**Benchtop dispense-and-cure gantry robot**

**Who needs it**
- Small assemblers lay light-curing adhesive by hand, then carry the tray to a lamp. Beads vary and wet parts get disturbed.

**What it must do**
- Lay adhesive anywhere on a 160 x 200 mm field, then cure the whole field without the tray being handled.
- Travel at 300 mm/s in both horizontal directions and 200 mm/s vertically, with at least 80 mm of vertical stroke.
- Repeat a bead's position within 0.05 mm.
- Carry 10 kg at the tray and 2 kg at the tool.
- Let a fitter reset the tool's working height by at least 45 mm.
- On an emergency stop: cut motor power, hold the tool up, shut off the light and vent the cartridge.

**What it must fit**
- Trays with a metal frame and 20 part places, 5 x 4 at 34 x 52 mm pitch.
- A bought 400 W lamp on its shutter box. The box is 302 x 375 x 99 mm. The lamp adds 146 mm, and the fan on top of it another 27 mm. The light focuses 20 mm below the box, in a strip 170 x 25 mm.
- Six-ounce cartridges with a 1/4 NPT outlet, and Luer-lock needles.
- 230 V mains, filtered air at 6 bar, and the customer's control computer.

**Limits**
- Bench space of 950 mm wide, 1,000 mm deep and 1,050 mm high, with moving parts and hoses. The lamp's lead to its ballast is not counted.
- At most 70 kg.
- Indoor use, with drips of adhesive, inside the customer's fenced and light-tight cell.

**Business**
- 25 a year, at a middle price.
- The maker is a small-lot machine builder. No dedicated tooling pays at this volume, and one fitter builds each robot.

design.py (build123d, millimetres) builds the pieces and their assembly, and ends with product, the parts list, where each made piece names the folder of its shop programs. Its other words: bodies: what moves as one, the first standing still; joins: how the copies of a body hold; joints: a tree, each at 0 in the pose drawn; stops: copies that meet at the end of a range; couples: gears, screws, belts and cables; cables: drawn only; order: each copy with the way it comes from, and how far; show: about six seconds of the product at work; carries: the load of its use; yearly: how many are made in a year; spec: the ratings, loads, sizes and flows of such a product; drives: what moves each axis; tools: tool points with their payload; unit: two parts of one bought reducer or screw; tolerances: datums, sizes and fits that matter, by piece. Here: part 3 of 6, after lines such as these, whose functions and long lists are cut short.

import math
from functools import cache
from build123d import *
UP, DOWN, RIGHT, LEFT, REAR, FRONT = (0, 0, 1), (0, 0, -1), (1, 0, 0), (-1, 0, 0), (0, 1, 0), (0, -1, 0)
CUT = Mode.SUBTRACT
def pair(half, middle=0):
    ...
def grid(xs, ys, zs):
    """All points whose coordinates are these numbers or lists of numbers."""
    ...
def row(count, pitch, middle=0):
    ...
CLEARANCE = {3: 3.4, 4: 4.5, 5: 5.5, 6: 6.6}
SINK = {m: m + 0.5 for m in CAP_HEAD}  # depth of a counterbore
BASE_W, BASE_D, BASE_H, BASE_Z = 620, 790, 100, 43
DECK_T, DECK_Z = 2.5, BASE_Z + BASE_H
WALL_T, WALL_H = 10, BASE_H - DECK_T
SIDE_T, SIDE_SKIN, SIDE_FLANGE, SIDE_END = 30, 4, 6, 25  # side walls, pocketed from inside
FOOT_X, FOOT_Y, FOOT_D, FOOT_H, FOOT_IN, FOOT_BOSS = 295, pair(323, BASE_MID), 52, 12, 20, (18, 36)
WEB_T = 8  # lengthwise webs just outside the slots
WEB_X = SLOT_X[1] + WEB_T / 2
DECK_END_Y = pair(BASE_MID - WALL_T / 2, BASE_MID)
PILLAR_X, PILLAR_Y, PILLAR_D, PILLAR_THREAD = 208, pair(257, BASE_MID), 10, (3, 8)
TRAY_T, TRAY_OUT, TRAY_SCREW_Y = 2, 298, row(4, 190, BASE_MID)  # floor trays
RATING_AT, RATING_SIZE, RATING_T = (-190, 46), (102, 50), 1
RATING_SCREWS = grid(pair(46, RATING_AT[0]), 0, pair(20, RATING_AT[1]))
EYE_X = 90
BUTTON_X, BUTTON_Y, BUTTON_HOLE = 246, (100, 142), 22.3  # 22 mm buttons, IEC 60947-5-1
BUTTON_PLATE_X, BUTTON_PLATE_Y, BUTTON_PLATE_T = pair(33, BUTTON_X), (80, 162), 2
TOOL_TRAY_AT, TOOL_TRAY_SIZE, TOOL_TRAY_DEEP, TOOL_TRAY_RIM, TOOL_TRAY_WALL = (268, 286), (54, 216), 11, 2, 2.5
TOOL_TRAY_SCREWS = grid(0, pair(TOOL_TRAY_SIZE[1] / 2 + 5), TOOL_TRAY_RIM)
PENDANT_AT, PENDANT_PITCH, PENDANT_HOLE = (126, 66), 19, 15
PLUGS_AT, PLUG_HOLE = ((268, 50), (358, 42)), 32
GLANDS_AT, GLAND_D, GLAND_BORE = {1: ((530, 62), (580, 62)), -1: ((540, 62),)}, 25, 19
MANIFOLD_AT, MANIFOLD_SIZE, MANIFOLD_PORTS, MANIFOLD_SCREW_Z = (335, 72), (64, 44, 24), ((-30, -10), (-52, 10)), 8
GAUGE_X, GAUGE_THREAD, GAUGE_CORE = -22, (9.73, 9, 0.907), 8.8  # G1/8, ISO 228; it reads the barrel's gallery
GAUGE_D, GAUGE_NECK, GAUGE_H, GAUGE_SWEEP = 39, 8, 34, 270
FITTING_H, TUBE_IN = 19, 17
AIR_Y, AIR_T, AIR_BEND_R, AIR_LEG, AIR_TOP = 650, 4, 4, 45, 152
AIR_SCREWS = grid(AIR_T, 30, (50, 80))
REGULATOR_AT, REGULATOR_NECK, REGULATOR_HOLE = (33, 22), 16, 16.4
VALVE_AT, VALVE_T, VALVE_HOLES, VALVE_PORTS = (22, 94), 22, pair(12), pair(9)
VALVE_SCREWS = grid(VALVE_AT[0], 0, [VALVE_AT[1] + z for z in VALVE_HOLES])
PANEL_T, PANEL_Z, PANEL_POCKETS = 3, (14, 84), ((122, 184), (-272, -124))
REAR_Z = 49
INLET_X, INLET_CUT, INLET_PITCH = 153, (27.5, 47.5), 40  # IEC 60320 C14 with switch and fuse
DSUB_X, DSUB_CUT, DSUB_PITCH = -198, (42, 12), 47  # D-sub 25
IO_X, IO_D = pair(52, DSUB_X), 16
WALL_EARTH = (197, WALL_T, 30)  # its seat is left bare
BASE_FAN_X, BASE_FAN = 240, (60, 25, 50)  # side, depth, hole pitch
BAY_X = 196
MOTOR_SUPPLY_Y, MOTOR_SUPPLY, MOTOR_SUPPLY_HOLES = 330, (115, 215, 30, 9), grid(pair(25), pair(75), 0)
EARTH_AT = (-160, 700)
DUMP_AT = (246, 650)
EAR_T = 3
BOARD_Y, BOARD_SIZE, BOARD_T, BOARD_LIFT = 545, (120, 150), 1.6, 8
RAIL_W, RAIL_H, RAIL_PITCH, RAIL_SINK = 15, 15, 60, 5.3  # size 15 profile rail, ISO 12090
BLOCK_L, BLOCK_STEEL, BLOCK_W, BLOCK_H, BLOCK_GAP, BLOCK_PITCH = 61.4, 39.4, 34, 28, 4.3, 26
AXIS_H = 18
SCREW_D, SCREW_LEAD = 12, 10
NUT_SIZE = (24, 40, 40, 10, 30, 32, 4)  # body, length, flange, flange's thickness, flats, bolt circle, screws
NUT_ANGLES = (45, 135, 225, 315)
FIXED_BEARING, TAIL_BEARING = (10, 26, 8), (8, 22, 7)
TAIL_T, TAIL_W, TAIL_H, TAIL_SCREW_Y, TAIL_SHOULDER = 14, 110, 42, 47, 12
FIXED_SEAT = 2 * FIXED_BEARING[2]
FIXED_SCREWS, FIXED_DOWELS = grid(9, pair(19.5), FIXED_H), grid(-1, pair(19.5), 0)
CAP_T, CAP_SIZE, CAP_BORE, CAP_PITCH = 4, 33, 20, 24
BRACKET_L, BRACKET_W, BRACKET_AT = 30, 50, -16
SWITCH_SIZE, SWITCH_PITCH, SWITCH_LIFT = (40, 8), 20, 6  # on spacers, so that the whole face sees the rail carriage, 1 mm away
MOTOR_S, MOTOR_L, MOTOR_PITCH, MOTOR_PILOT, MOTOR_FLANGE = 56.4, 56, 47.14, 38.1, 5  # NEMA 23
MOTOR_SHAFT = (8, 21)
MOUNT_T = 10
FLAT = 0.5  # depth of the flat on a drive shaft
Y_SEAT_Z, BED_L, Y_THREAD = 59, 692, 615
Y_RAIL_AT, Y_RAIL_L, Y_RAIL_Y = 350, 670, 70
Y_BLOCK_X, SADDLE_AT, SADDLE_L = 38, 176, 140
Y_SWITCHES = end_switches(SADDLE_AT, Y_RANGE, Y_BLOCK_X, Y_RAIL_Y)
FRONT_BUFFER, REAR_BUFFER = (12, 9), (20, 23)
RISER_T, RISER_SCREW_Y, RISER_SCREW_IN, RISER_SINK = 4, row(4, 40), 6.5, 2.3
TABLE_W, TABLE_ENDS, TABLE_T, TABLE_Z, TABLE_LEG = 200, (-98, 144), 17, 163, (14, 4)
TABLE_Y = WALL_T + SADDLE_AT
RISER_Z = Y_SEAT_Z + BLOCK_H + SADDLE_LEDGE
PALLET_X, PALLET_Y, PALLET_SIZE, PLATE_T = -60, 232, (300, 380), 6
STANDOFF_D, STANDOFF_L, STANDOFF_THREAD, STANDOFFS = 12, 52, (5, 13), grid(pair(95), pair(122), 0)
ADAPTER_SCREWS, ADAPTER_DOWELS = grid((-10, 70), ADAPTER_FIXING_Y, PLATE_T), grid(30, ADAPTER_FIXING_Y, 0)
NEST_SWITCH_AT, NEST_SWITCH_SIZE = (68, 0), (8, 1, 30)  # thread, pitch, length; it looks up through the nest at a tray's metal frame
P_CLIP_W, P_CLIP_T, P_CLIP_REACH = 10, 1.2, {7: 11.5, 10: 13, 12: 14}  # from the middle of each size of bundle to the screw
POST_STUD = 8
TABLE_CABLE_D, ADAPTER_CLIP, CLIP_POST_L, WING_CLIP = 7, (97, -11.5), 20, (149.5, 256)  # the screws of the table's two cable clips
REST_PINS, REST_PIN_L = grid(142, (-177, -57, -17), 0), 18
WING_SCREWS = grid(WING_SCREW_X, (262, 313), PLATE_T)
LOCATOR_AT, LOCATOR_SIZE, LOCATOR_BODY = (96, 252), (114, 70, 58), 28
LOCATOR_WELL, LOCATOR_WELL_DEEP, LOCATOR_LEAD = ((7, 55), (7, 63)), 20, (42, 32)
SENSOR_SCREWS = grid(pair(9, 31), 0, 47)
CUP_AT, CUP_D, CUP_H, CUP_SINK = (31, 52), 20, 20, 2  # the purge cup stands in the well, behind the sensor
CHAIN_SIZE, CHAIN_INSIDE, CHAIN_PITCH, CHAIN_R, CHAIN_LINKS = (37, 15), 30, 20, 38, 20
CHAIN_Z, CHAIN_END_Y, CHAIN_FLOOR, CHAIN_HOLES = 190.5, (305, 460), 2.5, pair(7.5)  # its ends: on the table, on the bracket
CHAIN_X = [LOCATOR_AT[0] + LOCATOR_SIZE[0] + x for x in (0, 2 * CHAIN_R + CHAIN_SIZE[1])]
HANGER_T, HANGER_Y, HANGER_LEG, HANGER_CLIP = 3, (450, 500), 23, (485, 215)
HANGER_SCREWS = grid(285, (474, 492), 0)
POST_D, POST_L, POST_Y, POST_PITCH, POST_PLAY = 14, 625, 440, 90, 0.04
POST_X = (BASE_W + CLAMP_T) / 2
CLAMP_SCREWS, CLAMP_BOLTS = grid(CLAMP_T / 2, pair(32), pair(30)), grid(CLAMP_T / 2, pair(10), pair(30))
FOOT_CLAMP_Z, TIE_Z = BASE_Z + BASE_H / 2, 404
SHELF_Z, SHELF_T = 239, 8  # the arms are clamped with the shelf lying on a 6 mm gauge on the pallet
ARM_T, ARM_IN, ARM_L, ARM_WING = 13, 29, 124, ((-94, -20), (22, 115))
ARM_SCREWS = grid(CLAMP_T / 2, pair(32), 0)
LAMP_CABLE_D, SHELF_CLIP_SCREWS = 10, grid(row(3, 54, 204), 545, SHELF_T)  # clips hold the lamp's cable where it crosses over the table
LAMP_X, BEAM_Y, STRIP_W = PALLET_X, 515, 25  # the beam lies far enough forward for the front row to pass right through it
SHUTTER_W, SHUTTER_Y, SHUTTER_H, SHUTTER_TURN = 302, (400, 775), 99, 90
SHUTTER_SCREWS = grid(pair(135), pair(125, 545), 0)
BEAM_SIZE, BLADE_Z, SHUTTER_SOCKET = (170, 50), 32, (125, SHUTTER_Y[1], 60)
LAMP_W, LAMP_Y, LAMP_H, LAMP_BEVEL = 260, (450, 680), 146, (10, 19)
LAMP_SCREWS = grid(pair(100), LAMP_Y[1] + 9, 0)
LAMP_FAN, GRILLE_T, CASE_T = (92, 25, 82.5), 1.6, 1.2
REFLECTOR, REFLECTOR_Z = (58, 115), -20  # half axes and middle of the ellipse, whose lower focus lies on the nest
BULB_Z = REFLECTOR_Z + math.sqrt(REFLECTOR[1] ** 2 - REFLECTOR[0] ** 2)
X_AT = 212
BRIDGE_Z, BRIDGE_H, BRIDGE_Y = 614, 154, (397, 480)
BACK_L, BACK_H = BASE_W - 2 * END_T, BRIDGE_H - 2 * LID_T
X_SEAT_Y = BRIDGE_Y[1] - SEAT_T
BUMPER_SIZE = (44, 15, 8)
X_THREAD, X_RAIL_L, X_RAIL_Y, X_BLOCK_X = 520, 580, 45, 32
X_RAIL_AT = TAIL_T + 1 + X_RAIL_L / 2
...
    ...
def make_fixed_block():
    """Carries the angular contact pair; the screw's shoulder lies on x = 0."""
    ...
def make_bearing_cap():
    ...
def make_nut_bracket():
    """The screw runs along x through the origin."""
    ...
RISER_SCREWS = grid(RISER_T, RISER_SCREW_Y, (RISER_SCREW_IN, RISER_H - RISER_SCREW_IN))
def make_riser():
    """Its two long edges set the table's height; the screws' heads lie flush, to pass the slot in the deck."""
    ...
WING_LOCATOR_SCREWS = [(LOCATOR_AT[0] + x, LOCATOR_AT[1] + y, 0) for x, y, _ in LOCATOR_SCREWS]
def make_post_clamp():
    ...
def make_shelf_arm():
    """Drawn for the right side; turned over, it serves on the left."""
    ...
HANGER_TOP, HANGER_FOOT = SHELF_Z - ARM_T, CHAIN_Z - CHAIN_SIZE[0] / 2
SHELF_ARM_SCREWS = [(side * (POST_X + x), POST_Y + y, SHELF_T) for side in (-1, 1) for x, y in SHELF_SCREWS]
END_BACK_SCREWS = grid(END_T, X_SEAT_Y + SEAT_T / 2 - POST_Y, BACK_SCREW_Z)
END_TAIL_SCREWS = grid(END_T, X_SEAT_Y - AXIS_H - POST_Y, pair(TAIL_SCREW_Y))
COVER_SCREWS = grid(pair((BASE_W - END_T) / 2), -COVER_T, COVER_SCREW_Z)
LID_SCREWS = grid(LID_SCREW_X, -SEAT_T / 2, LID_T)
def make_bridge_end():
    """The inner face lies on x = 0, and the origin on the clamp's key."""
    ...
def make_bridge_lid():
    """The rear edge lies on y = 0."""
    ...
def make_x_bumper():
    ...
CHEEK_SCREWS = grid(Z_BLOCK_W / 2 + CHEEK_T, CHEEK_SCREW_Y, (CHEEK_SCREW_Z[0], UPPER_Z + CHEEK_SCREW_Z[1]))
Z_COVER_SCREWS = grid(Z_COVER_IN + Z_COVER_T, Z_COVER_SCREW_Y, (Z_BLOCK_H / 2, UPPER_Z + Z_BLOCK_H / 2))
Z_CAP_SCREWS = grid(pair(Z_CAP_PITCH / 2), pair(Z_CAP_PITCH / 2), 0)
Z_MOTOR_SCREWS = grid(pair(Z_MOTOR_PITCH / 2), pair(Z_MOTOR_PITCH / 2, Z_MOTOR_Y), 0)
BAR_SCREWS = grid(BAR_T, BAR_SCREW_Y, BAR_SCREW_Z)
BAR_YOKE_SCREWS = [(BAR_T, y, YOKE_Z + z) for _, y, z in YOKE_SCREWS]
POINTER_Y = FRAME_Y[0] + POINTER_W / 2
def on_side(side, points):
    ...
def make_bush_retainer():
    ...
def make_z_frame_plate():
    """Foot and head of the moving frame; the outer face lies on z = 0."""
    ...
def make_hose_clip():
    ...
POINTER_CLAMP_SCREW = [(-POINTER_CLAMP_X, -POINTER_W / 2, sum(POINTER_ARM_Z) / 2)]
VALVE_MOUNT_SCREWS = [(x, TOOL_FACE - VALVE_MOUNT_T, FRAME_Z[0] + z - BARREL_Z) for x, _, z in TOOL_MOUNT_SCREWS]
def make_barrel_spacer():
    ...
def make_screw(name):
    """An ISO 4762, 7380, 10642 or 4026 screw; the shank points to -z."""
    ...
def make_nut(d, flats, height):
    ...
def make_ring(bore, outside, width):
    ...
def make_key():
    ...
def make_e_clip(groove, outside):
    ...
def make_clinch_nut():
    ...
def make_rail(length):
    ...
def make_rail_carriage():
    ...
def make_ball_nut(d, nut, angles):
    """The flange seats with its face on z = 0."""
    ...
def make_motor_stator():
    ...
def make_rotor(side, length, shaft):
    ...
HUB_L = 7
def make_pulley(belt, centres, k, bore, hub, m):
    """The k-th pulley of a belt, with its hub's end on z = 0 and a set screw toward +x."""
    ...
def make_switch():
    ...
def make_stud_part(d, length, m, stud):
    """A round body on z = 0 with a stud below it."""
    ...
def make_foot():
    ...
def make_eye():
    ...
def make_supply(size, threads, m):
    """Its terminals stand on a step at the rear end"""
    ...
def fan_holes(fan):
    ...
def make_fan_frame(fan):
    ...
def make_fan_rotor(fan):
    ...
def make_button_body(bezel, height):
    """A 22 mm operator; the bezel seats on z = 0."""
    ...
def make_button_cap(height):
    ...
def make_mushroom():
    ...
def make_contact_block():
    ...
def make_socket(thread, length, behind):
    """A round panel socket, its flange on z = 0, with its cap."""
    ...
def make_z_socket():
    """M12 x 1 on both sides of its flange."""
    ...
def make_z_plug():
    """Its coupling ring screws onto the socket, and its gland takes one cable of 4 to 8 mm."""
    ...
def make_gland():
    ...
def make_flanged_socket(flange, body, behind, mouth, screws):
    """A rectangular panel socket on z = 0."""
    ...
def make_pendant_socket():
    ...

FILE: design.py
def make_hole_plug(d, height):
    r = PLUG_HOLE / 2
    return turned([(0, 0), (r - 2.5, 0), (r - 2.5, -10), (r, -10), (r, 0), (d / 2, 0), (d / 2 - 1.5, height), (3, height), (3, height - 0.6), (0, height - 0.6)])


def make_ring_terminal():
    with BuildPart() as terminal:
        add(make_ring(4.3, 8, 0.8))
        slab(pair(2), (-12, -3), (0, 0.8))
        pins(FRONT, [(0, -8, 2.2)], 4, 10)
    return terminal.part


def make_tray_switch():
    """Its face lies on z = 0, and its lead leaves sideways at the other end."""
    d, _, length = NEST_SWITCH_SIZE
    return turned([(0, 0), (d / 2, 0), (d / 2, -length), (0, -length)])


def make_p_clip(d):
    """Its screw stands on the origin, and the bundle runs along y, toward -x from there."""
    w, t, reach = P_CLIP_W, P_CLIP_T, P_CLIP_REACH[d]
    with BuildPart() as clip:
        with BuildSketch(Plane.XZ):
            add(rounded((-reach, w / 2), (0, 2 * t)))
            with Locations((-reach, d / 2 + t)):
                Circle(d / 2 + t)
                Circle(d / 2, mode=CUT)
        extrude(amount=w / 2, both=True)
        drilled(DOWN, [(0, 0, 0)], 4.4, 2 * t)
    return clip.part


def make_carrier_end():
    """The chain's end link: its floor lies on z = 0, and the next link hinges on it toward +y."""
    (w, h), end = CHAIN_SIZE, CHAIN_PITCH / 2
    with BuildPart() as link:
        slab(pair(w / 2), pair(end), (0, h))
        pins(RIGHT, [(-w / 2, end, h / 2)], h - 1, w)
        slab(pair(CHAIN_INSIDE / 2), pair(2 * end), (CHAIN_FLOOR, h), mode=CUT)
        slab(pair(CHAIN_INSIDE / 2), (end, 2 * end), (0, h), mode=CUT)
        countersunk(UP, grid(CHAIN_HOLES, 0, CHAIN_FLOOR), 3, CHAIN_FLOOR)
    return link.part


def make_purge_cup():
    r = CUP_D / 2
    return turned([(0, 0), (r, 0), (r, CUP_H), (r - 0.8, CUP_H), (r - 0.8, 1), (0, 1)])


def make_clip_post():
    with BuildPart() as post:
        hexagon(7, (0, CLIP_POST_L))
        pins(DOWN, [(0, 0, 0)], 4, POST_STUD)
        drilled(UP, [(0, 0, CLIP_POST_L)], 4, 8)
    return post.part


SENSOR_SIZE = (46, 34, 16)
SENSOR_THREADS = [(x - sum(LOCATOR_WELL[0]) / 2, 0, z - LOCATOR_SIZE[2] + LOCATOR_WELL_DEEP) for x, _, z in SENSOR_SCREWS]


def make_needle_sensor():
    """Its front lies on y = 0; two light beams cross in its window."""
    w, l, h = SENSOR_SIZE
    with BuildPart() as sensor:
        slab(pair(w / 2), (0, l), (0, h), 5)
        slab(pair(14), (10, l - 4), (3, h), 3, CUT)
        drilled(FRONT, SENSOR_THREADS, 4, 7)
    return sensor.part


def make_pointer():
    r = POINTER_D / 2
    return turned([(0, 0), (r - 1, 0), (r, 1), (r, 43), (r + 2, 43), (r + 2, 47), (2, 49), (0, 49)])


# ================================================================ Bought: air and adhesive
def make_push_fitting():
    """M6, for 6 mm tube."""
    with BuildPart() as fitting:
        hexagon(12, (0, 4))
        add(turned([(0, -5), (3, -5), (3, 4), (5.9, 4), (5.9, 16.5), (4.2, 16.5), (4.2, 17.5), (5.8, 17.5), (5.8, FITTING_H), (0, FITTING_H)]))
        holes(UP, [(0, 0, FITTING_H)], (6.1, 0), (6.1, TUBE_IN), (3, TUBE_IN), (3, FITTING_H + 5))
    return fitting.part


def make_regulator():
    """Its neck passes through the bracket at z = 0."""
    r = REGULATOR_NECK / 2
    with BuildPart() as regulator:
        add(turned([(0, -14), (r, -14), (r, 0), (22, 0), (25, 4), (25, 52), (21, 60), (12, 64), (12, 78), (0, 78)]))
        pins(RIGHT, [(20, 0, 20)], 11, 10)  # inlet
        drilled(RIGHT, [(30, 0, 20)], 6, 12)
        pins(REAR, [(0, 20, 42)], 11, 14)  # outlet
        drilled(REAR, [(0, 34, 42)], 6.1, 12)
        pins(REAR, [(0, 18, 20)], 26, 9)  # the built-in gauge, which looks up
        drilled(REAR, [(0, 27, 20)], 23, 1)
    return regulator.part


def make_gauge_stem():
    """The shoulder of its thread lies on z = 0."""
    d, _, pitch = GAUGE_THREAD
    with BuildPart() as stem:
        slab(pair(7), pair(7), (0, GAUGE_NECK))
        pins(DOWN, [(0, 0, 0)], d, 8)
        chamfer(stem.edges().group_by(Axis.Z)[0], pitch / 2)
        pins(DOWN, [(0, 0, 0)], 4, 10)
        drilled(DOWN, [(0, 0, -10)], 2, 10)
    return stem.part


def make_gauge_case():
    with BuildPart() as case:
        pins(UP, [(0, 0, GAUGE_NECK)], GAUGE_D - 2, GAUGE_H - GAUGE_NECK)
        fillet(case.edges().group_by(Axis.Z)[0], 2)
        pins(DOWN, [(0, 0, GAUGE_H)], GAUGE_D, 6)
        fillet(case.edges().group_by(Axis.Z)[-1], 0.9)
        drilled(UP, [(0, 0, GAUGE_H)], GAUGE_D - 5, 5)
    return case.part


def make_gauge_dial():
    """A long tick for each bar, and four short ones between."""
    with BuildPart() as dial:
        with BuildSketch(Plane.XY.offset(GAUGE_H - 5)):
            Circle(GAUGE_D / 2 - 2.6)
            for radius, count, length, width in ((0.385, 51, 0.03, 0.005), (0.37, 11, 0.06, 0.012)):
                with PolarLocations(radius * GAUGE_D, count, 90 - GAUGE_SWEEP / 2, GAUGE_SWEEP, endpoint=True):
                    Rectangle(length * GAUGE_D, width * GAUGE_D, mode=CUT)
        extrude(amount=0.5)
    return dial.part


def make_gauge_pointer():
    with BuildPart() as pointer:
        with BuildSketch(Plane.XY.offset(GAUGE_H - 4.3)):
            Circle(0.05 * GAUGE_D)
            with Locations(Rot(0, 0, GAUGE_SWEEP / 2)):
                Polygon(*[(x * GAUGE_D, y * GAUGE_D) for x, y in ((-0.025, -0.13), (0.025, -0.13), (0.004, 0.36), (-0.004, 0.36))], align=None)
        extrude(amount=0.5)
    return pointer.part


def make_air_tee():
    """Its stem plugs into the regulator, toward -x. The shop's hose comes in at -z, and the valve's leaves at +z."""
    with BuildPart() as tee:
        pins(UP, [(6, 0, -17)], 11, 34)
        pins(LEFT, [(6, 0, 0)], 6, 18)
        pins(LEFT, [(6, 0, 0)], 9, 6)
        holes(UP, [(6, 0, 17)], (6.1, 0), (6.1, 13), (4, 13), (4, 21), (6.1, 21), (6.1, 34))
        drilled(RIGHT, [(6, 0, 0)], 3.6, 18)
    return tee.part


def make_air_valve():
    """Its back lies on y = 0."""
    with BuildPart() as valve:
        slab(pair(16), (-VALVE_T, 0), pair(19), 2)
        slab((-14, 8), (-VALVE_T + 1, -1), (19, 42), 3)  # coil
        pins(FRONT, grid(VALVE_PORTS, -VALVE_T, 0), 11, 12)
        pins(RIGHT, [(16, -VALVE_T / 2, 4)], 14, 16)  # silencer
        drilled(FRONT, grid(VALVE_PORTS, -VALVE_T - 12, 0), 6.1, 11)
        drilled(FRONT, grid(0, -VALVE_T, VALVE_HOLES), 3.2, VALVE_T)
    return valve.part


LUG_THREADS = [(0, BARREL_LUG, FRAME_Z[0] + z - BARREL_Z) for z in BARREL_SCREW_Z]


def make_barrel():
    """The retainer's mounting clamp is drawn as a lug on its tube"""
    r, bore, collar, nose, neck = BARREL_D / 2, BARREL_BORE / 2, BARREL_THREAD[0] / 2, OUTLET_D / 2 + 0.5, BARREL_CAP_Z[0]
    with BuildPart() as barrel:
        add(turned([(nose, 0), (13, 0), (13, 11), (22, 14), (r, 22), (r, neck - 3), (collar, neck), (collar, BARREL_L), (bore, BARREL_L), (bore, 24), (CARTRIDGE_D / 2, 24), (nose, OUTLET_Z[1])]))
        slab(pair(8), (r - 2, BARREL_LUG), (18, 142))
        drilled(REAR, LUG_THREADS, 5, 12)
    return barrel.part


def make_cartridge():
    r, boss, port, (low, high), rim = CARTRIDGE_D / 2, OUTLET_D / 2, NPT[0] / 2, OUTLET_Z, BARREL_L - SEAL_T + SEAL_SQUEEZE
    return turned([(port, low), (boss, low), (boss, high), (boss + 0.5, high), (r, 24), (r, rim), (r - CARTRIDGE_WALL, rim), (r - CARTRIDGE_WALL, 25), (port, high + 1.5)])


def make_outlet_adapter():
    """Screws into the cartridge, and its stem plugs into the valve; the thread's taper is left out"""
    low, high = OUTLET_Z
    with BuildPart() as adapter:
        hexagon(14, (low - 5, low))
        pins(UP, [(0, 0, low)], NPT[0], high - low)
        pins(UP, [(0, 0, STEM_END)], STEM_D, low - STEM_END)
        drilled(UP, [(0, 0, high)], 4, high - STEM_END)
    return adapter.part


def make_inlet_ring():
    with BuildPart() as ring:
        Torus((STEM_D + SEAL_T) / 2, SEAL_T / 2)
    return ring.part


def make_piston():
    r = CARTRIDGE_D / 2 - CARTRIDGE_WALL
    return turned([(0, 0), (r, 8), (r, 26), (r - 1.2, 26), (r - 1.2, 9), (0, 1.5)])


def make_barrel_cap():
    r, thread, (low, top) = BARREL_CAP_D / 2, BARREL_THREAD[0] / 2, BARREL_CAP_Z
    with BuildPart() as cap:
        with BuildSketch(Plane.XZ) as section:
            Polygon((6, top), (12, top), (r, top - 5), (r, low), (thread, low), (thread, BARREL_L), (18, BARREL_L), (18, top - 12), (6, top - 12), align=None)
            fillet(section.vertices().group_by(Axis.X)[-1], 4)
        revolve(axis=Axis.Z)
        with BuildSketch(Plane.XY.offset(low)):  # grip flutes
            with PolarLocations(r + 0.8, 36):
                Circle(1.5)
        extrude(amount=15, mode=CUT)
    return cap.part


def make_cap_adapter():
    return turned([(2, -10), (6, -10), (6, 0), (9, 0), (9, 8), (7.5, 10), (3, 10), (3, 3), (2, 3)])

def make_dispense_valve():
    """Fluid head, air cylinder and stroke knob in line; the outlet is a 6% Luer cone, ISO 80369-7. Diaphragm, piston and spring are left out"""
    (x, y), (low, top), (px, py, pz) = NEEDLE_AT, DOSER_Z, PILOT_AT
    middle, half, nose, way = (low + top) / 2, (top - low) / 2, low - NEEDLE_TOP, STEM_END - 4
    with BuildPart() as valve:
        slab(*DOSER_HEAD, DOSER_Z, 4)
        slab_y(pair(half, x), DOSER_Z, (y, DOSER_END), 3)
        pins(REAR, [(x, DOSER_END, middle)], *DOSER_KNOB)
        pins(RIGHT, [(px, py, middle)], 9, x - px)  # the pilot's elbow
        pins(DOWN, [PILOT_AT], 11, pz - middle + 5)
        drilled(UP, [PILOT_AT], 6.1, 13)
        bosses(DOWN, [(x, y, low)], [(0, 0), (5, 0), (5, nose + LUER_L), (LUER_D / 2, nose + LUER_L), (LUER_D / 2, nose - 1), (2.2, nose - 1), (2.2, nose), (1.94, nose + LUER_CONE), (0, nose + LUER_CONE)])
        holes(UP, [(0, 0, top)], (STEM_D + 0.1, 0), (STEM_D + 0.1, top - STEM_END + 0.5), (4, top - STEM_END + 0.5), (4, top - way + 2))
        drilled(UP, [(0, 0, INLET_RING_Z + 1)], STEM_D + 2 * (SEAL_T - SEAL_SQUEEZE), 2)
        drilled((x, y, 0), [(1.08 * x, 1.08 * y, way)], 3, 15)
        drilled(UP, [(x, y, way)], 2, way - NEEDLE_TOP + LUER_CONE)
        drilled(UP, DOSER_SCREWS, 3, 5)
    return valve.part


def make_needle():
    return turned([(2.2, 0), (LUER_D / 2, 0), (LUER_D / 2, -LUER_L), (3.2, -LUER_L), (3, -12), (0.6, -NEEDLE_L), (0.3, -NEEDLE_L), (1.94, -LUER_CONE)])


# ================================================================ Bought: shutter and lamp
BLADE_SIZE, BLADE_T, BLADE_PIN, SOLENOID = (BEAM_SIZE[0] + 1, BEAM_SIZE[1] + 5), 0.8, 6, (49, 28)
DUCT, DUCT_T = (BLADE_SIZE[0] / 2 + 0.5, BLADE_SIZE[1] / 2 + 0.5), 2  # half sizes of the duct in which the blade turns
RIVET_HEAD = [(0, 0), (2.8, 0), (1.5, 1.2), (0, 1.2)]
SHUTTER_LAMP_THREADS = [(x, y, SHUTTER_H) for x, y, _ in LAMP_SCREWS]


def make_shutter_box():
    half, t = SHUTTER_W / 2, CASE_T
    with BuildPart() as box:
        slab(pair(half), SHUTTER_Y, (0, SHUTTER_H))
        fillet(box.edges().filter_by(Axis.X).group_by(Axis.Z)[-1], 9)
        extrude(Plane.YZ * rounded((SHUTTER_Y[0] + t, SHUTTER_Y[1] - t), (t, SHUTTER_H - t), 9 - t), amount=half - t, both=True, mode=CUT)
        slab(pair(BEAM_SIZE[0] / 2), pair(BEAM_SIZE[1] / 2, BEAM_Y), (0, t), 5, CUT)
        slab(pair(110), pair(REFLECTOR[0] + 2, BEAM_Y), (SHUTTER_H - t, SHUTTER_H), 5, CUT)
        slab(pair(DUCT[0] + DUCT_T), pair(DUCT[1] + DUCT_T, BEAM_Y), (t, BLADE_Z + SOLENOID[0] / 2))
        slab(pair(DUCT[0]), pair(DUCT[1], BEAM_Y), (t, SHUTTER_H / 2 + 10), mode=CUT)
        for side in (-1, 1):  # the shut blade lies on one lip and under the other
            slab(pair(DUCT[0]), [BEAM_Y + side * y for y in (BEAM_SIZE[1] / 2, DUCT[1])], [BLADE_Z + side * z for z in (BLADE_T / 2, 2)])
        drilled(RIGHT, [(DUCT[0] + DUCT_T, BEAM_Y, BLADE_Z)], BLADE_PIN + 0.1, 2 * (DUCT[0] + DUCT_T))
        pins(UP, SHUTTER_SCREWS, 10, 12)
        drilled(DOWN, SHUTTER_SCREWS, 4, 10)
        pins(DOWN, SHUTTER_LAMP_THREADS, 10, 12)
        drilled(UP, SHUTTER_LAMP_THREADS, 4, 10)
        pins(REAR, [SHUTTER_SOCKET], 16, 16)  # socket for its 24 V lead
        for x in pair(half):  # the end plates' rivets
            bosses((x, 0, 0), grid(x, row(4, 115, sum(SHUTTER_Y) / 2), (14, 72)), RIVET_HEAD)
    return box.part


def make_shutter_solenoid():
    """A rotary solenoid on the duct's end, with its return spring inside."""
    face = [(DUCT[0] + DUCT_T, BEAM_Y, BLADE_Z)]
    with BuildPart() as coil:
        pins(RIGHT, face, *SOLENOID)
        drilled(LEFT, face, BLADE_PIN + 0.1, SOLENOID[1])
    return coil.part


def make_shutter_blade():
    """A vane, balanced on its two pins, that turns edge on to the beam."""
    end = BLADE_SIZE[0] / 2
    with BuildPart() as blade:
        slab(pair(end), pair(BLADE_SIZE[1] / 2, BEAM_Y), pair(BLADE_T / 2, BLADE_Z))
        pins(LEFT, [(8 - end, BEAM_Y, BLADE_Z)], BLADE_PIN, 13)
        pins(RIGHT, [(end - 8, BEAM_Y, BLADE_Z)], BLADE_PIN, 12 + SOLENOID[1])
    return blade.part


def make_shutter_knob():
    with BuildPart() as knob:
        with Locations((0, -20, 0)):
            Sphere(15, rotation=(90, 0, 0))
        slab(pair(16), (-40, -29), pair(16), mode=CUT)
        pins(FRONT, [(0, 0, 0)], 10, 10)
        slab((-4, 24), (-5, 0), pair(4))
    return knob.part


def make_shutter_switch(w, height):
    with BuildPart() as switch:
        slab(pair(w / 2), pair(8), (0, height / 2), 2)
        slab(pair(w / 2 - 6, -2), pair(5), (0, height), 2)
    return switch.part


LAMP_MID = sum(LAMP_Y) / 2
LAMP_FAN_THREADS = [(x, LAMP_MID + y, LAMP_H) for x, y, _ in fan_holes(LAMP_FAN)]


def lamp_body(wall):
    half, (inset, drop) = LAMP_W / 2 - wall, LAMP_BEVEL
    ys = (LAMP_Y[0] + wall, LAMP_Y[1] - wall)
    with BuildPart() as body:
        slab(pair(half), ys, (0, LAMP_H - drop))
        loft([Plane.XY.offset(LAMP_H - drop) * rounded(pair(half), ys), Plane.XY.offset(LAMP_H - wall) * rounded(pair(half - inset), (ys[0] + inset, ys[1] - inset))])
    return body.part


def make_lamp_housing():
    with BuildPart() as housing:
        add(lamp_body(0))
        fillet(housing.edges().filter_by(Axis.Z), 1)
        add(lamp_body(CASE_T), mode=CUT)
        drilled(UP, [(0, LAMP_MID, LAMP_H)], LAMP_FAN[0] - 6, CASE_T)
        pins(DOWN, LAMP_FAN_THREADS, 9, 9)
        drilled(UP, LAMP_FAN_THREADS, 4, 9)
        slab(pair(LAMP_W / 2 - 10), (LAMP_Y[1] - CASE_T, LAMP_Y[1] + 17), (0, 2))
        drilled(DOWN, LAMP_SCREWS, CLEARANCE[4], 2)
        for x in row(9, 14, -25):  # air outlets
            slab(pair(3, x), (LAMP_Y[1] - CASE_T, LAMP_Y[1]), (20, 70), mode=CUT)
        pins(REAR, [(80, LAMP_Y[1], 70)], 24, 22)  # socket for the ballast's cable
        with BuildSketch(Plane.XY.offset(LAMP_H - LAMP_BEVEL[1])):  # the lid's seam
            add(rounded(pair(LAMP_W / 2 + 1), pair(LAMP_Y[1] - LAMP_MID + 1, LAMP_MID)))
            add(rounded(pair(LAMP_W / 2 - 0.4), pair(LAMP_Y[1] - LAMP_MID - 0.4, LAMP_MID)), mode=CUT)
        extrude(amount=-0.8, mode=CUT)
        for x in pair(LAMP_W / 2):  # the reflector's rivets
            bosses((x, 0, 0), grid(x, pair(35, LAMP_MID - 5), 107) + [(x, 493, 76)], RIVET_HEAD)
    return housing.part


def make_lamp_window():
    with BuildPart() as window:
        slab(pair(62), pair(8), (0, 0.8), 1)
    return window.part


def make_reflector():
    with BuildPart() as reflector:
        with BuildSketch(Plane.YZ):
            with Locations((BEAM_Y, REFLECTOR_Z)):
                Ellipse(REFLECTOR[0] + 0.8, REFLECTOR[1] + 0.8)
                Ellipse(*REFLECTOR, mode=CUT)
            add(rounded(LAMP_Y, (4, LAMP_H)), mode=Mode.INTERSECT)
        extrude(amount=LAMP_W / 2 - CASE_T, both=True)
    return reflector.part


BULB_L = 106


def make_bulb():
    half = [(4, BULB_L / 2), (4, 28), (9, 19)]
    return turned([(0, BULB_L / 2), *half, *[(r, -z) for r, z in half[::-1]], (0, -BULB_L / 2)])


def make_bulb_holder():
    reach = LAMP_W / 2 - CASE_T
    return turned([(0, BULB_L / 2), (4, BULB_L / 2), (4, BULB_L / 2 - 8), (9, BULB_L / 2 - 8), (9, 80), (5, 84), (5, reach), (0, reach)])


def make_cable_tie(bore):
    with BuildPart() as tie:
        add(make_ring(bore, bore + 2.4, 4).moved(Pos(0, 0, -2)))
        slab((bore / 2 + 0.5, bore / 2 + 5), pair(2.5), pair(3), 0.5)
    return tie.part


def make_lamp_plug():
    return turned([(0, 0), (6, 0), (10, 12), (10, 34), (12, 34), (12, 48), (0, 48)])


# ================================================================ Where things stand
ALONG_X, ALONG_Y, TURNED, OVER = Rot(0, 90, 0), Rot(-90, 0, 0), Rot(0, 0, 180), Rot(0, 180, 0)
BASE, DECK = Pos(0, 0, BASE_Z), Pos(0, 0, DECK_Z)
FRONT_WALL, REAR_WALL = BASE, Pos(0, BASE_D, BASE_Z) * TURNED
LEFT_WALL, RIGHT_WALL = (Pos(x, 0, BASE_Z) for x in pair(BASE_W / 2))
WEBS = [Pos(x, 0, BASE_Z) for x in pair(WEB_X)]
BUTTONS = [Pos(BUTTON_X, y, DECK_Z + BUTTON_PLATE_T) for y in BUTTON_Y]
TOOL_TRAY = Pos(*TOOL_TRAY_AT, DECK_Z)
AIR = RIGHT_WALL * Pos(0, AIR_Y, 0)
REGULATOR = AIR * Pos(REGULATOR_AT[0], 0, REGULATOR_AT[1]) * Rot(90, 0, 0)
AIR_TEE = REGULATOR * Pos(30, 0, 20)
MANIFOLD = LEFT_WALL * Pos(0, *MANIFOLD_AT)
GAUGE = MANIFOLD * Pos(*GAUGE_PORT) * Rot(90, 0, 0)
AIR_VALVE, DUMP_VALVE = AIR * Pos(VALVE_AT[0], 0, VALVE_AT[1]), BASE * Pos(*DUMP_AT, 0) * ALONG_Y
GLANDS = [place * at for side, place in ((-1, LEFT_WALL), (1, RIGHT_WALL)) for at in facing((side, 0, 0), [(0, y, z) for y, z in GLANDS_AT[side]])]
OUTSIDE = Rot(90, 0, 0)  # z out of an end wall
IO_SOCKETS = [REAR_WALL * Pos(x, 0, REAR_Z) * OUTSIDE for x in IO_X]
EARTHS = [BASE * Pos(*EARTH_AT, 0) * TURNED, REAR_WALL * Pos(*WALL_EARTH) * ALONG_Y]
BASE_FAN_AT = REAR_WALL * Pos(BASE_FAN_X, WALL_T, REAR_Z) * ALONG_Y

Y_STAGE = Location(Plane((0, WALL_T, Y_SEAT_Z), x_dir=REAR, z_dir=UP))
X_STAGE = Location(Plane((-BACK_L / 2, X_SEAT_Y, BRIDGE_Z), x_dir=RIGHT, z_dir=FRONT))
Y_FIXED, X_FIXED = Y_STAGE * Pos(TAIL_SHOULDER + Y_THREAD, 0, 0), X_STAGE * Pos(TAIL_SHOULDER + X_THREAD, 0, 0)
Y_SCREW, X_SCREW = (at * Pos(0, 0, AXIS_H) * ALONG_X for at in (Y_FIXED, X_FIXED))
SADDLE, CARRIAGE = Y_STAGE * Pos(SADDLE_AT, 0, BLOCK_H), X_STAGE * Pos(CARRIAGE_AT, 0, BLOCK_H)
Y_BRACKET, X_BRACKET = (at * Pos(BRACKET_AT, 0, AXIS_H - BLOCK_H) for at in (SADDLE, CARRIAGE))
Y_NUT, X_NUT = (at * Pos(-BRACKET_L / 2, 0, 0) * ALONG_X for at in (Y_BRACKET, X_BRACKET))
Y_RAILS = [Y_STAGE * Pos(Y_RAIL_AT, y, 0) for y in pair(Y_RAIL_Y)]
X_RAILS = [X_STAGE * Pos(X_RAIL_AT, y, 0) for y in pair(X_RAIL_Y)]
Y_MOUNT = Y_STAGE * Pos(BED_L, 0, 0)
Y_MOTOR = Y_MOUNT * Pos(MOUNT_T, 0, AXIS_H) * Rot(0, -90, 0) * TURNED
X_MOUNT = Pos(X_MOUNT_AT - BACK_L / 2, BRIDGE_Y[1], BRIDGE_Z)
X_DRIVE = X_STAGE * Pos(X_PULLEY_AT, 0, AXIS_H) * ALONG_X  # the belt runs along its x
X_MOTOR = X_DRIVE * Pos(X_CENTRES, 0, X_MOUNT_AT - X_PULLEY_AT)
X_PULLEYS = [X_DRIVE, X_DRIVE * Pos(X_CENTRES, 0, 0)]

RISERS = [Pos(0, TABLE_Y, RISER_Z) * turn * Pos(TABLE_W / 2, 0, 0) for turn in (Rot(), TURNED)]
TABLE, WING = Pos(0, TABLE_Y, TABLE_Z), Pos(0, 0, TABLE_Z)
ADAPTER = Pos(PALLET_X, PALLET_Y, TABLE_Z)
NEST = ADAPTER * Pos(0, 0, PLATE_T + STANDOFF_L)
PALLET = NEST * Pos(0, 0, PLATE_T)
NEST_SWITCH = NEST * Pos(*NEST_SWITCH_AT, PLATE_T - 0.3)
CLIP_POST = ADAPTER * Pos(*ADAPTER_CLIP, PLATE_T)
TABLE_CLIPS = [CLIP_POST * Pos(0, 0, CLIP_POST_L) * Rot(0, 0, -90), WING * Pos(*WING_CLIP, PLATE_T)]
LOCATOR = Pos(*LOCATOR_AT, TABLE_Z + PLATE_T)
CUP = LOCATOR * Pos(*CUP_AT, LOCATOR_SIZE[2] - LOCATOR_WELL_DEEP - CUP_SINK)
CHAIN_ENDS = [Pos(x, y, CHAIN_Z) * Rot(0, turn, 0) for x, y, turn in zip(CHAIN_X, CHAIN_END_Y, (90, -90))]


def on_posts(z, turn=TURNED):
    """The left and the right of two pieces that grip the posts."""
    return [Pos(-POST_X, POST_Y, z) * turn, Pos(POST_X, POST_Y, z)]


FOOT_CLAMPS, TIES, BRIDGE_CLAMPS = on_posts(FOOT_CLAMP_Z), on_posts(TIE_Z), on_posts(BRIDGE_Z)
ARMS = on_posts(SHELF_Z - ARM_T / 2, OVER)
SHELF = Pos(0, 0, SHELF_Z)
LAMP_CLIPS = [SHELF * Pos(*p) * Rot(0, 0, -90) for p in SHELF_CLIP_SCREWS] + [Location(Plane((CHAIN_X[1] + HANGER_T, *HANGER_CLIP), x_dir=UP, z_dir=RIGHT))]
SHUTTER = Pos(LAMP_X, 0, SHELF_Z + SHELF_T)
LAMP = SHUTTER * Pos(0, 0, SHUTTER_H)
LAMP_FAN_AT, BULB = LAMP * Pos(0, LAMP_MID, LAMP_H), LAMP * Pos(0, BEAM_Y, BULB_Z) * ALONG_X
LAMP_FAN_UP = LAMP_FAN_AT * Pos(0, 0, LAMP_FAN[1]) * OVER  # it blows upward
LAMP_PLUG = Pos(425, 410, 12) * ALONG_X  # lies on the bench, for the ballast
LAMP_WINDOW = LAMP * Location(Plane(((LAMP_W - LAMP_BEVEL[0]) / 2, LAMP_MID - 20, LAMP_H - LAMP_BEVEL[1] / 2), x_dir=REAR, z_dir=(LAMP_BEVEL[1], 0, LAMP_BEVEL[0])))

ENDS = [Pos(-BACK_L / 2, POST_Y, BRIDGE_Z) * OVER, Pos(BACK_L / 2, POST_Y, BRIDGE_Z)]
LIDS = [Pos(0, BRIDGE_Y[1], BRIDGE_Z) * turn * Pos(0, 0, BACK_H / 2) for turn in (Rot(), OVER)]
COVER = Pos(0, BRIDGE_Y[0], BRIDGE_Z)
BUMPERS = [COVER * turn * Pos(x, 0, BACK_H / 2 - BUMPER_SIZE[2]) for turn in (Rot(), OVER) for x in pair((BACK_L - BUMPER_SIZE[0]) / 2)]
GUARD = Pos(GUARD_X, BRIDGE_Y[1], BRIDGE_Z)
GUARD_SOCKET_AT = [GUARD * Pos(GUARD_SIZE[0], y, z) * ALONG_X for y, z, _, _ in GUARD_SOCKETS]
BRIDGE_CLIPS = [Location(Plane((x, BRIDGE_Y[1], BRIDGE_Z + LOOP_CLIP_Z), x_dir=way, z_dir=REAR)) for x, way in zip(LOOP_CLIP_X, (UP, DOWN))]

Z_UNIT = Pos(X_AT, ROD_Y, Z_UNIT_Z)
Z_BLOCKS = [Z_UNIT, Z_UNIT * Pos(0, 0, UPPER_Z)]
RETAINERS = [at * Pos(0, 0, Z_BLOCK_H) for at in Z_BLOCKS]
Z_SCREW = Z_UNIT * Pos(0, Z_SCREW_Y, Z_SHOULDER) * Rot(0, 0, 90)
Z_CAP = Z_SCREW * Pos(0, 0, 2 * Z_BEARING[2])
YOKE, Z_NUT = Z_UNIT * Pos(0, 0, YOKE_Z), Z_SCREW * Pos(0, 0, YOKE_Z - Z_SHOULDER)
Z_MOUNT = Z_UNIT * Pos(0, 0, CHEEK_TOP)
Z_DRIVE = Z_SCREW * Pos(0, 0, Z_PULLEY_TOP - Z_SHOULDER) * Rot(180, 0, 0)
Z_MOTOR = Z_DRIVE * Pos(Z_CENTRES, 0, Z_PULLEY_TOP - CHEEK_TOP - Z_MOUNT_T)
Z_PULLEYS = [Z_DRIVE, Z_DRIVE * Pos(Z_CENTRES, 0, 0)]
Z_SWITCH = Z_UNIT * Pos(0, Z_BLOCK_Y[1], Z_SWITCH_Z) * Rot(90, 0, 0)
Z_SOCKETS = [Z_MOUNT * Pos(x, y, Z_MOUNT_T) for x, y, _ in Z_PLUGS_AT]
CARRIAGE_CLIPS = [Z_MOUNT * Location(Plane((TONGUE_X, y, 0), x_dir=way, z_dir=DOWN)) for y, way in zip(TONGUE_CLIP_Y, (FRONT, REAR))]
FRAME_PLATES = [Z_UNIT * Pos(0, 0, FRAME_Z[0]), Z_UNIT * Pos(0, 0, FRAME_Z[1]) * OVER]
LEFT_BAR, RIGHT_BAR = (Z_UNIT * Pos(x, 0, 0) for x in pair(FRAME_IN))
CLIPS = [RIGHT_BAR * Pos(BAR_T, CLIP_Y, z) for z in CLIP_Z]
POINTER = LEFT_BAR * Pos(-BAR_T, POINTER_Y, 0)
TOOL = Z_UNIT * Pos(TOOL_X, TOOL_Y, FRAME_Z[0])
BARREL = Z_UNIT * Pos(TOOL_X, BARREL_Y, BARREL_Z)

# The ways of the tied cables and hoses
BUNDLE = ((-385, 528, 132), (-407, 492, 189), (-417, 473, 239), (-426, 473, 281), (-408, 493, 314), (-363, 520, 342), (-325, 540, 381), (-290, 550, 431), (-262, 552, 482))
HOSES = ((-368, 345, 217), (-393, 365, 266), (-415, 395, 318), (-421, 435, 370), (-407, 480, 413), (-372, 525, 464), (-304, 553, 520))
Z_LOOP = ((105, 497, 716), (73, 494, 748), (70, 480, 793), (88, 455, 829), (118, 433, 851))
LAMP_LEAD = ((88, 735, 362), (108, 690, 338), (110, 640, 305), (114, 590, 270))
SHELF_LEAD = grid(row(5, 27, SHELF_CLIP_SCREWS[1][0]), SHELF_CLIP_SCREWS[0][1] + P_CLIP_REACH[LAMP_CABLE_D], SHELF_Z + SHELF_T + P_CLIP_T + LAMP_CABLE_D / 2)


def tie_places(way, *numbers, by=(0, 0, 0)):
    return [Location(Plane(Vector(way[k]) + Vector(by), z_dir=(Vector(way[k]) - Vector(way[k - 1])).normalized() + (Vector(way[k + 1]) - Vector(way[k])).normalized())) for k in numbers]


def seats(places, way, points, sink=0):
    """Where screws seat: at these points of each placed piece, sunk so far into the face that looks that way."""
    places = places if isinstance(places, list) else [places]
    return [place * at * Pos(0, 0, -sink) for place in places for at in facing(way, points)]


def stage_screws(axis, stage, fixed, screw, carrier_at, nut, rails, rail_l, block_x, rail_y, switches):
    return {
        f"{axis} rail screw": ("ISO4762 M4x20", seats(rails, UP, grid(rail_holes(rail_l), 0, RAIL_H), RAIL_SINK)),
        f"{axis} carriage screw": ("ISO4762 M4x16", seats(carrier_at, UP, block_screws(block_x, rail_y), SINK[4])),
        f"{axis} bracket screw": ("ISO4762 M4x16", seats(carrier_at, UP, CARRIER_BRACKET_SCREWS)),
        f"{axis} nut screw": ("ISO4762 M4x20", seats(nut, DOWN, [(x, y, -NUT_SIZE[3]) for x, y in bolt_circle(NUT_SIZE, NUT_ANGLES)])),
        f"{axis} block screw": ("ISO4762 M5x40", seats(fixed, UP, FIXED_SCREWS, SINK[5])),
        f"{axis} cap screw": ("ISO10642 M3x10", seats(screw, UP, CAP_SCREWS, -FIXED_SEAT - CAP_T)),
        f"{axis} switch screw": ("ISO4762 M3x16", seats(stage, UP, switch_holes(switches), 3.2 - SWITCH_SIZE[1] - SWITCH_LIFT)),
    }


SCREWS = {
    "Front corner screw": ("ISO10642 M6x25", seats(FRONT_WALL, FRONT, WALL_CORNERS)),
    "Rear corner screw": ("ISO10642 M6x25", seats(REAR_WALL, FRONT, WALL_CORNERS)),
    "Wall screw": ("ISO4762 M3x16", seats([FRONT_WALL, REAR_WALL], FRONT, WALL_WEBS, SINK[3])),
    "Web screw": ("ISO4762 M4x16", seats(WEBS[0], LEFT, WEB_SCREWS, -WEB_T / 2) + seats(WEBS[1], RIGHT, WEB_SCREWS, -WEB_T / 2)),
    "Y tail screw": ("ISO4762 M6x16", seats(FRONT_WALL, FRONT, WALL_TAIL, SINK[6])),
    "Rating plate screw": ("ISO7380 M3x6", seats(FRONT_WALL, FRONT, RATING_SCREWS, -RATING_T)),
    "Deck screw": ("ISO10642 M3x8", seats(DECK, UP, side_deck_screws(-1) + side_deck_screws(1) + CENTRE_DECK_SCREWS)),
    "Tray screw": ("ISO7380 M4x8", seats(BASE, DOWN, tray_screws(-1) + tray_screws(1))),
    "Pillar screw": ("ISO7380 M3x8", seats(BASE, DOWN, grid(pair(PILLAR_X), PILLAR_Y, -TRAY_T))),
    "Motor supply screw, thread lock": ("ISO7380 M4x6", seats(BASE, DOWN, MOTOR_SUPPLY_SCREWS)),
    "Logic supply screw, thread lock": ("ISO7380 M3x4", seats(BASE, DOWN, LOGIC_SUPPLY_SCREWS)),  # longer ones would reach its board
    "Earth screw": ("ISO7380 M4x10", seats(BASE, DOWN, [(*EARTH_AT, -TRAY_T)])),
    "Wall earth screw": ("ISO7380 M4x6", seats(EARTHS[1], UP, [(0, 0, 1.4)])),
    "Drive screw": ("ISO7380 M4x8", seats(BASE, UP, DRIVE_SCREWS, -EAR_T)),
    "Contactor screw": ("ISO7380 M4x8", seats(BASE, UP, CONTACTOR_SCREWS, -EAR_T)),
    "Dump valve screw, thread lock": ("ISO4762 M3x30", seats(BASE, UP, DUMP_SCREWS, -VALVE_T)),
    "Board screw": ("ISO7380 M3x6", seats(BASE, UP, BOARD_SCREWS, -BOARD_LIFT - BOARD_T)),
    "Panel screw": ("ISO7380 M3x6", seats(REAR_WALL, FRONT, INLET_SCREWS + DSUB_SCREWS, -2)),
    "Base fan screw, thread lock": ("ISO4762 M4x35", seats(REAR_WALL, REAR, BASE_FAN_SCREWS, -BASE_FAN[1])),
    "Pendant screw": ("ISO7380 M3x6", seats(RIGHT_WALL, RIGHT, PENDANT_SCREWS, -2)),
    "Tool tray screw": ("ISO7380 M3x8", seats(TOOL_TRAY, UP, TOOL_TRAY_SCREWS)),
    "Air bracket screw": ("ISO7380 M4x8", seats(AIR, RIGHT, AIR_SCREWS)),
    "Air valve screw": ("ISO4762 M3x25", seats(AIR, FRONT, VALVE_SCREWS, -VALVE_T)),
    "Manifold screw": ("ISO4762 M4x12", seats(LEFT_WALL, RIGHT, MANIFOLD_SCREWS)),
    **stage_screws("Y", Y_STAGE, Y_FIXED, Y_SCREW, SADDLE, Y_NUT, Y_RAILS, Y_RAIL_L, Y_BLOCK_X, Y_RAIL_Y, Y_SWITCHES),
    "Y plate screw": ("ISO4762 M5x20", seats(Y_MOUNT, RIGHT, Y_MOUNT_SCREWS)),
    "Y motor screw": ("ISO4762 M5x12", seats(Y_MOTOR, DOWN, MOTOR_SCREWS, -MOTOR_FLANGE)),
    "Lower riser screw": ("ISO7380 M4x10", seats(RISERS, RIGHT, RISER_SCREWS[0::2], RISER_SINK)),
    "Upper riser screw": ("ISO7380 M4x10", seats(RISERS, RIGHT, RISER_SCREWS[1::2], RISER_SINK)),
    "Adapter screw": ("ISO7380 M5x16", seats(ADAPTER, UP, ADAPTER_SCREWS)),
    "Standoff screw": ("ISO10642 M5x16", seats(ADAPTER, DOWN, STANDOFFS)),
    "Pallet screw": ("ISO10642 M5x20", seats(PALLET, UP, STANDOFFS, -PLATE_T)),
    "P-clip screw, thread lock": ("ISO7380 M4x8", seats(TABLE_CLIPS + BRIDGE_CLIPS + CARRIAGE_CLIPS + LAMP_CLIPS, UP, [(0, 0, 2 * P_CLIP_T)])),
    "Wing screw": ("ISO7380 M5x16", seats(WING, UP, WING_SCREWS)),
    "Locator screw": ("ISO10642 M4x16", seats(WING, DOWN, WING_LOCATOR_SCREWS)),
    "Sensor screw": ("ISO7380 M4x12", seats(LOCATOR, FRONT, SENSOR_SCREWS)),
    "Carrier screw, thread lock": ("ISO10642 M3x6", seats(CHAIN_ENDS, UP, grid(CHAIN_HOLES, 0, CHAIN_FLOOR))),
    "Carrier bracket screw": ("ISO7380 M4x10", seats(Pos(0, 0, HANGER_TOP), DOWN, HANGER_SCREWS, -HANGER_T)),
    "Foot clamp bolt": ("ISO4762 M6x35", seats(FOOT_CLAMPS, RIGHT, CLAMP_BOLTS, SINK[6])),
    "Foot clamp screw": ("ISO4762 M6x20", seats(FOOT_CLAMPS, RIGHT, CLAMP_SCREWS, SINK[6])),
    "Tie screw": ("ISO4762 M6x20", seats(TIES, RIGHT, CLAMP_SCREWS, SINK[6])),
    "Arm screw": ("ISO4762 M5x30", seats(ARMS, RIGHT, ARM_SCREWS)),
    "Shelf screw": ("ISO4762 M5x20", seats(SHELF, UP, SHELF_ARM_SCREWS)),
    "Shutter screw": ("ISO10642 M4x16", seats(SHUTTER, DOWN, SHUTTER_SCREWS, -SHELF_T)),
    "Lamp screw": ("ISO7380 M4x10", seats(LAMP, UP, LAMP_SCREWS, -2)),
    "Lamp fan screw, thread lock": ("ISO7380 M4x35", seats(LAMP_FAN_AT, UP, fan_holes(LAMP_FAN), -GRILLE_T)),
    "Bridge clamp bolt": ("ISO4762 M6x35", seats(BRIDGE_CLAMPS, RIGHT, CLAMP_BOLTS, SINK[6])),
    "Bridge clamp screw": ("ISO4762 M6x20", seats(BRIDGE_CLAMPS, RIGHT, CLAMP_SCREWS, SINK[6])),
    "End screw": ("ISO4762 M5x16", seats(ENDS, RIGHT, END_BACK_SCREWS, SINK[5])),
    "X tail screw": ("ISO4762 M6x16", seats(ENDS[0], RIGHT, END_TAIL_SCREWS, SINK[6])),
    "Lid screw": ("ISO10642 M4x12", seats(LIDS, UP, LID_SCREWS)),
    "Cover screw": ("ISO7380 M4x10", seats(COVER, FRONT, COVER_SCREWS)),
    **stage_screws("X", X_STAGE, X_FIXED, X_SCREW, CARRIAGE, X_NUT, X_RAILS, X_RAIL_L, X_BLOCK_X, X_RAIL_Y, X_SWITCHES),
    "X plate screw": ("ISO4762 M5x16", seats(X_STAGE, UP, X_MOUNT_SCREWS, SINK[5])),
    "X motor screw": ("ISO4762 M4x25", seats(X_MOTOR, UP, MOTOR_SCREWS, -MOUNT_T)),
    "X pulley screw, thread lock": ("ISO4026 M4x5", seats(X_PULLEYS, RIGHT, [(MOTOR_SHAFT[0] / 2 - FLAT + 5, 0, HUB_L / 2)])),
    "Guard screw, thread lock": ("ISO7380 M4x12", seats(GUARD, REAR, GUARD_SCREWS, -GUARD_LUG_T)),

    "Housing screw": ("ISO4762 M4x16", seats(Z_UNIT, FRONT, RIB_SCREWS, SINK[4])),
    "Cheek screw": ("ISO7380 M4x16", seats(Z_UNIT, RIGHT, CHEEK_SCREWS) + seats(Z_UNIT, LEFT, on_side(-1, CHEEK_SCREWS))),
    "Retainer screw": ("ISO7380 M3x8", seats(RETAINERS, UP, RETAINER_SCREWS, -RETAINER_T)),
    "Z cap screw": ("ISO10642 M3x8", seats(Z_CAP, UP, Z_CAP_SCREWS, -Z_CAP_T)),
    "Z nut screw": ("ISO4762 M3x12", seats(Z_NUT, DOWN, [(x, y, -Z_NUT_SIZE[3]) for x, y in bolt_circle(Z_NUT_SIZE, Z_NUT_ANGLES)])),
    "Z switch screw": ("ISO4762 M3x12", seats(Z_SWITCH, UP, switch_holes([(0, 0, SWITCH_SIZE[1])]), 3.2)),
    "Z plate screw": ("ISO7380 M4x12", seats(Z_MOUNT, UP, Z_MOUNT_SCREWS, -Z_MOUNT_T)),
    "Z motor screw": ("ISO4762 M3x8", seats(Z_MOUNT, DOWN, Z_MOTOR_SCREWS)),
    "Z pulley screw, thread lock": ("ISO4026 M3x4", seats(Z_PULLEYS, RIGHT, [(Z_MOTOR_SHAFT[0] / 2 - FLAT + 4, 0, HUB_L / 2)])),
    "Z cover screw": ("ISO7380 M3x8", seats(Z_UNIT, RIGHT, Z_COVER_SCREWS) + seats(Z_UNIT, LEFT, on_side(-1, Z_COVER_SCREWS))),
    "Rod screw": ("ISO10642 M5x16", seats(FRAME_PLATES, DOWN, grid(pair(ROD_X), 0, 0))),
    "Bar screw": ("ISO10642 M4x12", seats(RIGHT_BAR, RIGHT, BAR_SCREWS) + seats(LEFT_BAR, LEFT, on_side(-1, BAR_SCREWS))),
    "Yoke screw": ("ISO7380 M3x16", seats(RIGHT_BAR, RIGHT, BAR_YOKE_SCREWS) + seats(LEFT_BAR, LEFT, on_side(-1, BAR_YOKE_SCREWS))),
    "Clip screw, thread lock": ("ISO4762 M3x12", seats(CLIPS, RIGHT, [(CLIP_SIZE[0], 0, 0)], SINK[3])),
    "Pointer bracket screw": ("ISO4762 M4x10", seats(POINTER, LEFT, grid(-POINTER_T, 0, POINTER_SCREW_Z))),
    "Pointer clamp screw": ("ISO4762 M4x20", seats(POINTER, FRONT, POINTER_CLAMP_SCREW)),
    "Tool screw": ("ISO4762 M4x30", seats(TOOL, DOWN, grid(TOOL_SCREW_X, TOOL_T / 2, -TOOL_HEAD[1]))),
    "Barrel screw": ("ISO4762 M5x50", seats(TOOL, REAR, grid(0, TOOL_T, BARREL_SCREW_Z))),
    "Dispense valve screw": ("ISO4762 M3x10", seats(BARREL, UP, DOSER_SCREWS, -VALVE_MOUNT_T)),
    "Valve mount screw": ("ISO4762 M4x16", seats(BARREL, FRONT, VALVE_MOUNT_SCREWS)),
}


def screws(name):
    standard, places = SCREWS[name]
    return [place * make_screw(standard) for place in places]


def spread(piece, place, points):
    return [place * Pos(*p) * piece for p in points]


if __name__ == "__main__":
    web, clamp, arm, riser, end, lid = make_web(), make_post_clamp(), make_shelf_arm(), make_riser(), make_bridge_end(), make_bridge_lid()
    tail, fixed, cap, bracket, bumper = make_tail_block(), make_fixed_block(), make_bearing_cap(), make_nut_bracket(), make_x_bumper()
    retainer, frame_plate, clip, spacer = make_bush_retainer(), make_z_frame_plate(), make_hose_clip(), make_barrel_spacer()
    y_rail, x_rail, carriage, switch = make_rail(Y_RAIL_L), make_rail(X_RAIL_L), make_rail_carriage(), make_switch()
    ball_nut, stator, rotor = make_ball_nut(SCREW_D, NUT_SIZE, NUT_ANGLES), make_motor_stator(), make_rotor(MOTOR_S, MOTOR_L, MOTOR_SHAFT)
    x_pulley, gland, fitting, contacts = make_pulley(X_BELT, X_CENTRES, 0, MOTOR_SHAFT[0], 18, 4), make_gland(), make_push_fitting(), make_contact_block()
    rod, buffer, rest_pin = tapped_bar(ROD_D - 0.01, ROD_L, 5, 12), make_stud_part(*REAR_BUFFER, 6, 9), make_stud_part(9, REST_PIN_L, 4, 5)
    io_socket, holder, e_clip, clinch_nut = make_socket(IO_D, 10, 14), make_bulb_holder(), make_e_clip(6, 12), make_clinch_nut()
    terminal_ring, table_clip, loop_clip, switch_spacer = make_ring_terminal(), make_p_clip(TABLE_CABLE_D), make_p_clip(LOOP_D), make_ring(3.2, 6, SWITCH_LIFT)
    air_valve, lamp_clip, key, carrier_end, z_socket, z_plug = make_air_valve(), make_p_clip(LAMP_CABLE_D), make_key(), make_carrier_end(), make_z_socket(), make_z_plug()
    fixed_pair, z_pair = grid(0, 0, (0, FIXED_BEARING[2])), grid(0, 0, (0, Z_BEARING[2]))
    y_tail, x_tail = Y_SCREW * Pos(0, 0, -Y_THREAD - TAIL_BEARING[2]), X_SCREW * Pos(0, 0, -X_THREAD - TAIL_BEARING[2])
    z_tail = Z_SCREW * Pos(0, 0, -Z_THREAD - Z_BEARING[2])
    assembly = Compound(children=[
        FRONT_WALL * make_front_wall(),  # Front wall-1
        REAR_WALL * make_rear_wall(),  # Rear wall-1
        LEFT_WALL * make_left_side_wall(),  # Left side wall-1
        RIGHT_WALL * make_right_side_wall(),  # Right side wall-1
        *[at * web for at in WEBS],  # Web
        DECK * make_left_deck(),  # Left deck-1
        DECK * make_right_deck(),  # Right deck-1
        DECK * make_centre_deck(),  # Centre deck-1
        BASE * make_left_floor_tray(),  # Left floor tray-1
        BASE * make_right_floor_tray(),  # Right floor tray-1
        *spread(make_deck_pillar(), BASE, grid(pair(PILLAR_X), PILLAR_Y, 0)),  # Deck pillar
        FRONT_WALL * Pos(RATING_AT[0], 0, RATING_AT[1]) * make_rating_plate(),  # Rating plate-1
        *spread(make_foot(), Pos(), grid(pair(FOOT_X), FOOT_Y, 0)),  # Levelling foot
        *spread(make_nut(10, 16, 5), BASE, grid(pair(FOOT_X), FOOT_Y, -5)),  # Foot nut
        Pos(EYE_X, DECK_END_Y[1], DECK_Z) * make_eye(),  # Cable eye-1
        TOOL_TRAY * make_tool_tray(),  # Tool tray-1
        *[at * make_nut(3, 5.5, 2.4) for at in seats(TOOL_TRAY, DOWN, [(x, y, -DECK_T) for x, y, _ in TOOL_TRAY_SCREWS])],  # Tool tray nut
        Pos(BUTTON_X, BUTTON_Y[1], DECK_Z) * make_button_plate(),  # Button plate-1
        BUTTONS[0] * make_button_body(30, 18),  # Start button-1
        BUTTONS[0] * make_button_cap(20),  # Start button cap-1
        BUTTONS[1] * make_button_body(30, 11),  # Emergency stop-1
        BUTTONS[1] * make_mushroom(),  # Emergency stop head-1
        *[at * Pos(0, 0, -BUTTON_PLATE_T - DECK_T - 6) * make_ring(22, 29, 6) for at in BUTTONS],  # Button nut
        BUTTONS[0] * contacts,  # Start contacts-1
        BUTTONS[1] * contacts,  # Emergency stop contacts-1
        RIGHT_WALL * Pos(0, *PENDANT_AT) * ALONG_X * make_pendant_socket(),  # Pendant socket-1
        RIGHT_WALL * Pos(0, *PLUGS_AT[0]) * ALONG_X * make_hole_plug(37, 1.5),  # Front hole plug-1
        RIGHT_WALL * Pos(0, *PLUGS_AT[1]) * ALONG_X * make_hole_plug(40, 3),  # Rear hole plug-1
        *[at * make_nut(PLUG_HOLE, 36, 5) for at in seats(RIGHT_WALL, LEFT, [(-SIDE_SKIN, y, z) for y, z in PLUGS_AT])],  # Plug nut
        *[at * gland for at in GLANDS],  # Cable gland
        *[at * Pos(0, 0, -SIDE_SKIN - 4) * make_nut(GLAND_D, 30, 4) for at in GLANDS],  # Gland nut
        REAR_WALL * Pos(INLET_X, 0, REAR_Z) * OUTSIDE * make_flanged_socket((50, 51.5), INLET_CUT, 30, ((-21, -2), (8, 20)), INLET_PITCH),  # Mains inlet-1
        REAR_WALL * Pos(DSUB_X, 0, REAR_Z) * OUTSIDE * make_flanged_socket((55, 15), DSUB_CUT, 14, (pair(4),), DSUB_PITCH),  # Computer socket-1
        IO_SOCKETS[0] * io_socket,  # IO socket-1
        IO_SOCKETS[1] * io_socket,  # Guard socket-1
        *[at * Pos(0, 0, -PANEL_T - 3) * make_nut(IO_D, 19, 3) for at in IO_SOCKETS],  # IO socket nut
        BASE_FAN_AT * make_fan_frame(BASE_FAN),  # Base fan-1
        BASE_FAN_AT * make_fan_rotor(BASE_FAN),  # Base fan rotor-1
        BASE * Pos(-BAY_X, MOTOR_SUPPLY_Y, 0) * make_supply(MOTOR_SUPPLY, MOTOR_SUPPLY_HOLES, 4),  # Motor supply-1
